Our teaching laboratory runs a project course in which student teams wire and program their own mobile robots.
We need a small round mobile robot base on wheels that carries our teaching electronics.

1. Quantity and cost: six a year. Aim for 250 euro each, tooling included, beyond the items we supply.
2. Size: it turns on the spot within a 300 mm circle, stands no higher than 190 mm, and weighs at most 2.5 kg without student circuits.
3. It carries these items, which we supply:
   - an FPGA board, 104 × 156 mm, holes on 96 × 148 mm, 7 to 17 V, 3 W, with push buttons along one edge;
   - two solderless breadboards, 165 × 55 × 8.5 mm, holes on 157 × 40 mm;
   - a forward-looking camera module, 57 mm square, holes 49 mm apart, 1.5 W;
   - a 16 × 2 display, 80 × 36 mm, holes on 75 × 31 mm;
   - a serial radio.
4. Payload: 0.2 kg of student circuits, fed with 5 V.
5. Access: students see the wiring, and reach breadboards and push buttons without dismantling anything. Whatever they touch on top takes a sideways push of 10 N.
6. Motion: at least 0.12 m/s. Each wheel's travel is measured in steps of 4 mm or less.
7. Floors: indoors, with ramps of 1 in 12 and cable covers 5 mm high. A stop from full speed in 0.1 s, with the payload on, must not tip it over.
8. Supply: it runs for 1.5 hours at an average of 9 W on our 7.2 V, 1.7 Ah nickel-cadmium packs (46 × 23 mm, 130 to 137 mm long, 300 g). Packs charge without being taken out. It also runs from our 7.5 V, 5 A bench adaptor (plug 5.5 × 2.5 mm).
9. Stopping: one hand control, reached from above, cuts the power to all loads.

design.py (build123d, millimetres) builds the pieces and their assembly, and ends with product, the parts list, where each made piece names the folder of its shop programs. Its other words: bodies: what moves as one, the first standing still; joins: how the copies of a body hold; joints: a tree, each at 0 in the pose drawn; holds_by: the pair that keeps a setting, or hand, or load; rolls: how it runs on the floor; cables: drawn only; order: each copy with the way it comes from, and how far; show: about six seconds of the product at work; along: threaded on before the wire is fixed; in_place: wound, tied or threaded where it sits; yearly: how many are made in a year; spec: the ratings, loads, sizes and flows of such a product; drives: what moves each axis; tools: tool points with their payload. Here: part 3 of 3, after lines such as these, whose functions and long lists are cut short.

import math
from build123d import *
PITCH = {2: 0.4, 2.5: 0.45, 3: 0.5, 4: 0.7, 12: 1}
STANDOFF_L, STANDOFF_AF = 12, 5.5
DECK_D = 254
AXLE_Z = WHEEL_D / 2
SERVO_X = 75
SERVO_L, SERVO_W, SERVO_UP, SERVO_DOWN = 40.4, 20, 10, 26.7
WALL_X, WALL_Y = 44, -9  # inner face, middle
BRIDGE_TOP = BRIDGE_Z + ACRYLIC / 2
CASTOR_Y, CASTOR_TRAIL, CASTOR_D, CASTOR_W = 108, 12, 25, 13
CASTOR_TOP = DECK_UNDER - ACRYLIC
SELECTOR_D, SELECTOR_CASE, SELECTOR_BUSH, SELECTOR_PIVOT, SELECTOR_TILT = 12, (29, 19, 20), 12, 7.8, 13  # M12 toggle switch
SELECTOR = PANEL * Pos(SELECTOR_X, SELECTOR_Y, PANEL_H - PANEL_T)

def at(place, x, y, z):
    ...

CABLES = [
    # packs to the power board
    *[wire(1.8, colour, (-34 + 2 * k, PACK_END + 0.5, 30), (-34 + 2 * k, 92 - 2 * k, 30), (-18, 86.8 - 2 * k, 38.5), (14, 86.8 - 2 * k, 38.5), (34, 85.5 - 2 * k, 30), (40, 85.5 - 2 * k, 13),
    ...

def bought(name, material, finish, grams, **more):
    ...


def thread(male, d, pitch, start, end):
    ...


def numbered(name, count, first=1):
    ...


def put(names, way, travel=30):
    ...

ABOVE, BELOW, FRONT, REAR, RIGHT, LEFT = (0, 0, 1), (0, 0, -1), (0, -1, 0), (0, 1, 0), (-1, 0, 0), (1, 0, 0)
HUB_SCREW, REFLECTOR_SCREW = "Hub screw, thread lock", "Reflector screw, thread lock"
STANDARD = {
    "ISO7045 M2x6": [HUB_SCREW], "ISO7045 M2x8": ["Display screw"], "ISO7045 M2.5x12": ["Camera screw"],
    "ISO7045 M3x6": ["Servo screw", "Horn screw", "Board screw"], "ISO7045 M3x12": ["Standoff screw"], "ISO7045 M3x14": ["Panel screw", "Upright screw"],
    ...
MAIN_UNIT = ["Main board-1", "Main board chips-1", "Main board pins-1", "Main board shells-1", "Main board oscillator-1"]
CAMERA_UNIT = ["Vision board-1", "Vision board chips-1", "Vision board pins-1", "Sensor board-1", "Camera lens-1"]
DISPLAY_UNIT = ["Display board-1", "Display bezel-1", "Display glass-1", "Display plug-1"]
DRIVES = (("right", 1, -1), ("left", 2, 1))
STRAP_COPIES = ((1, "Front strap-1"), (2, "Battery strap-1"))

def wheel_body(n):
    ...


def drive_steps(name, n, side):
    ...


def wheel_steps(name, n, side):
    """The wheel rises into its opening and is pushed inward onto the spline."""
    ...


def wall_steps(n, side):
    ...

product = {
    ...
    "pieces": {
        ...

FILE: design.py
        "Inlet plug": bought("angled DC plug 5.5 x 2.1, 3 A", "PVC", "black plastic", 4),  # moulded over its two brass contacts
        "Header plug": bought("crimp housing 2 x 7, 2.54 mm pitch, 14 mm high, key in way 3", "PBT", "black plastic", 1.5),
        "Ribbon plug": bought("crimp housing 2 x 7, 2.54 mm pitch, 14 mm high, key in way 7", "PBT", "black plastic", 1.5),
        REFLECTOR_SCREW: bought("ultra-low head screw M2 x 12, head 4 x 0.5", "steel", "zinc steel", 0.3, **thread(True, 2, PITCH[2], 0, -12)),
        "Standoff": bought("hexagon standoff M3 x 12, female-female, 5.5 across flats, brass", "brass", "nickel", 2.1, **thread(False, 3, PITCH[3], 0, STANDOFF_L)),
        "Reflector spacer": bought("round spacer M2 x 9, bore 2.2, outside 4, nylon", "pa6", "natural white nylon", 0.1),
        "Display spacer": bought("round spacer M2 x 2, bore 2.2, outside 4, nylon", "pa6", "natural white nylon", 0.02),
        **{name: {"bought": size} for size, names in STANDARD.items() for name in names},
    },
    "bodies": {
        "frame": ["Deck-1"],
        **{f"{name} wheel": wheel_body(n) for name, n, _ in DRIVES},
        "castor fork": ["Castor fork-1"],
        "castor wheel": ["Castor wheel-1"],
        "selector lever": ["Selector lever-1"],
    },
    "joins": [
        *[[f"Tyre-{n}", f"Wheel hub-{n}", "press"] for n in (1, 2)],  # stretched over the flange by hand, it grips the groove's floor
        *[[f"Encoder disc-{n}", f"Wheel hub-{n}", "glue"] for n in (1, 2)],  # discs and pads are cut from self-adhesive stock
        *[[f"Battery pad-{n}", strap, "glue"] for n, strap in STRAP_COPIES],
        *[[part, "Main board-1", "solder"] for part in (*MAIN_UNIT[1:], *numbered("Socket strip", 2))],
        ["Radio module-1", "Radio board-1", "solder"],
        ["Inlet plug-1", "Main board chips-1", "press"],  # like the header plugs, it is pushed in by hand and held by spring contacts
        *[[tie, post, "tie"] for tie, post in (("Post tie-1", "Wall post-1"), ("Post tie-2", "Wall post-3"), ("Bundle tie-1", "Wall post-2"), ("Bundle tie-2", "Wall post-2"))],
        ["Loom tie-1", "Deck-1", "tie"],
    ],
    "joints": [
        *[{"name": f"{name} wheel", "type": "hinge", "on": "frame", "moves": f"{name} wheel", "at": [side * (SERVO_X + SERVO_UP), 0, AXLE_Z], "axis": [1, 0, 0]} for name, _, side in DRIVES],
        {"name": "castor swivel", "type": "hinge", "on": "frame", "moves": "castor fork", "at": [0, CASTOR_Y, CASTOR_TOP - 5], "axis": [0, 0, 1]},
        {"name": "castor wheel", "type": "hinge", "on": "castor fork", "moves": "castor wheel", "at": [0, CASTOR_Y + CASTOR_TRAIL, CASTOR_D / 2], "axis": [1, 0, 0]},
        {"name": "selector", "type": "hinge", "on": "frame", "moves": "selector lever", "at": list(at(SELECTOR, 0, 0, SELECTOR_PIVOT)), "axis": [0, 1, 0],
         "range": [-SELECTOR_TILT, SELECTOR_TILT], "holds_by": ["Selector lever-1", "Selector switch-1"]},  # by the switch's own three-place detent
    ],
    "drives": [{"joint": f"{name} wheel", "by": [f"Servo case-{n}", f"Servo output-{n}"], "rated": 0.1, "peak": 0.3, "speed": 288, "brake": False} for name, n, _ in DRIVES],
    # It steers by the difference between its wheels' speeds, and turns on the spot; the straight run alone is listed
    "rolls": {"along": [0, -1, 0], "wheels": [["right wheel", "Tyre-1"], ["left wheel", "Tyre-2"], ["castor wheel", "Castor wheel-1"]]},
    # It carries no tool: the payload is the circuits that students plug into the walls, taken on the bridge midway between them
    "tools": [{"on": "Bridge-1", "at": [0, WALL_Y, BRIDGE_TOP], "payload_kg": 0.2}],
    "cables": CABLES,
    # The wires are laid and plugged after the power board is on, and the ties hold them; their own steps are left out
    "order": [
        {"put": ["Deck-1"]},
        *[step for drive in DRIVES for step in drive_steps(*drive)],
        put(numbered("Bracket washer", 4), ABOVE), put(numbered("Bracket wave washer", 2), BELOW, 40), put(numbered("Front bracket screw", 2), BELOW, 40),
        put(numbered("Rear bracket screw", 2), ABOVE), put(numbered("Front bracket nut", 2), ABOVE), put(numbered("Rear bracket nut", 2), BELOW, 40),
        put("Castor shim-1", BELOW), put(["Castor plate-1", "Castor fork-1", "Castor wheel-1"], BELOW), put(numbered("Castor screw", 4), BELOW, 50),
        put([*numbered("Castor washer", 2), "Sink bracket-1"], ABOVE), put(numbered("Castor nut", 4), ABOVE),
        put("Skid-1", BELOW), put("Skid washer-1", ABOVE), put("Skid screw-1", ABOVE),
        put(numbered("Standoff", 6), ABOVE), put(numbered("Standoff washer", 6), BELOW), put(numbered("Standoff screw", 6), BELOW),
        {"group": "camera stand", "steps": [
            {"put": ["Camera upright-1"]}, put("Camera angle-1", FRONT), put(numbered("Upright washer", 2), REAR), put(numbered("Upright screw", 2), REAR), put(numbered("Upright nut", 2), FRONT)]},
        put("@camera stand", ABOVE), put(numbered("Upright screw", 2, 3), ABOVE), put(numbered("Upright washer", 2, 3), BELOW), put(numbered("Upright nut", 2, 3), BELOW),
        put(numbered("Stud washer", 4), ABOVE), put(numbered("Strap screw", 4), ABOVE), put(numbered("Stud washer", 4, 5), BELOW), put(numbered("Stud nut", 4), BELOW),
        put(numbered("Standoff", 3, 7), BELOW), put(numbered("Standoff washer", 2, 7), ABOVE), put(numbered("Standoff screw", 2, 7), ABOVE),
        {"group": "main board", "steps": [{"put": MAIN_UNIT}, put(numbered("Socket strip", 2), ABOVE)]},
        put("@main board", ABOVE, 60), put(numbered("Board washer", 4), ABOVE), put(numbered("Board screw", 4), ABOVE),
        put(["Radio board-1", "Radio module-1"], LEFT, 50), put(numbered("Board washer", 2, 5), ABOVE), put(numbered("Board screw", 2, 5), ABOVE),
        put("Heat sink-1", RIGHT), put("Insulating kit-1", RIGHT, 40), put("Regulator-1", RIGHT, 45), put("Solder tag-1", RIGHT), put(numbered("Regulator screw", 2), RIGHT, 45),
        *[put(numbered(name, 2), LEFT) for name in ("Insulating bush", "Regulator washer", "Conical washer", "Regulator nut")],
        {"group": "controls", "steps": [
            {"put": ["Rear panel-1"]}, put(["Selector switch-1", "Selector lever-1"], BELOW, 40), put("Selector nut-1", ABOVE), put("Adaptor socket-1", REAR), put("Socket nut-1", FRONT)]},
        put("@controls", ABOVE, 60), put(numbered("Panel washer", 2), ABOVE, 60), put(numbered("Panel screw", 2), ABOVE, 60), put("Panel nut washer-1", BELOW), put("Panel nut-1", BELOW),
        put(CAMERA_UNIT, ABOVE, 60), put(numbered("Camera washer", 2), FRONT), put(numbered("Camera screw", 2), FRONT), put(numbered("Camera nut", 2), REAR, 15),
        *wall_steps(1, -1), *wall_steps(2, 1),
        {"group": "upper frame", "steps": [
            {"put": ["Bridge-1"]}, put(numbered("Display spacer", 4), ABOVE), put(DISPLAY_UNIT, ABOVE), put(numbered("Display screw", 4), ABOVE),
            put("@wall 1", RIGHT), put(numbered("Bridge screw", 2), RIGHT), put("@wall 2", LEFT), put(numbered("Bridge screw", 2, 3), LEFT)]},
        put(numbered("Foot washer", 4), ABOVE), put("@upper frame", ABOVE, 100), put(numbered("Foot washer", 4, 5), BELOW), put(numbered("Foot lock nut", 4), BELOW),
        put("Power board-1", BELOW), put(numbered("Board washer", 3, 7), BELOW), put(numbered("Board screw", 3, 7), BELOW),
        put(["Header plug-1", "Ribbon plug-1"], ABOVE, 10), put("Inlet plug-1", REAR),
        put(numbered("Charging plug", 2), REAR),
        {"put": numbered("Post tie", 2) + numbered("Bundle tie", 2) + ["Loom tie-1"], "in_place": "tied"},
        *[step for drive in DRIVES for step in wheel_steps(*drive)],
        *[{"group": f"strap {n}", "steps": [{"put": [strap]}, put(f"Battery pad-{n}", ABOVE)]} for n, strap in STRAP_COPIES],
        put(numbered("Battery pack", 2), BELOW, 45), put("@strap 1", BELOW, 45), put("@strap 2", BELOW, 45),
        put(numbered("Strap washer", 4), BELOW, 40), put(numbered("Strap nut", 4), BELOW, 40),
        put("Twist connector-1", RIGHT, 40), put("Twist connector-2", RIGHT, 25),
    ],
    "show": [
        {"move": {"selector": SELECTOR_TILT}, "seconds": 0.4},
        {"move": {"roll": 280}, "seconds": 2.2},
        {"move": {"roll": 240, "castor swivel": 180}, "seconds": 0.6},
        {"move": {"roll": -40}, "seconds": 2.2},
        {"move": {"roll": 0, "castor swivel": 360}, "seconds": 0.6},
        {"move": {"selector": 0}, "seconds": 0.4},
    ],
    "spec": {"size": [DECK_D, DECK_D / 2 + CASTOR_Y + CASTOR_TRAIL + CASTOR_D / 2, 164], "grams": 1900, "volts": 7.2, "watts": 9, "run_hours": 1.5},
}
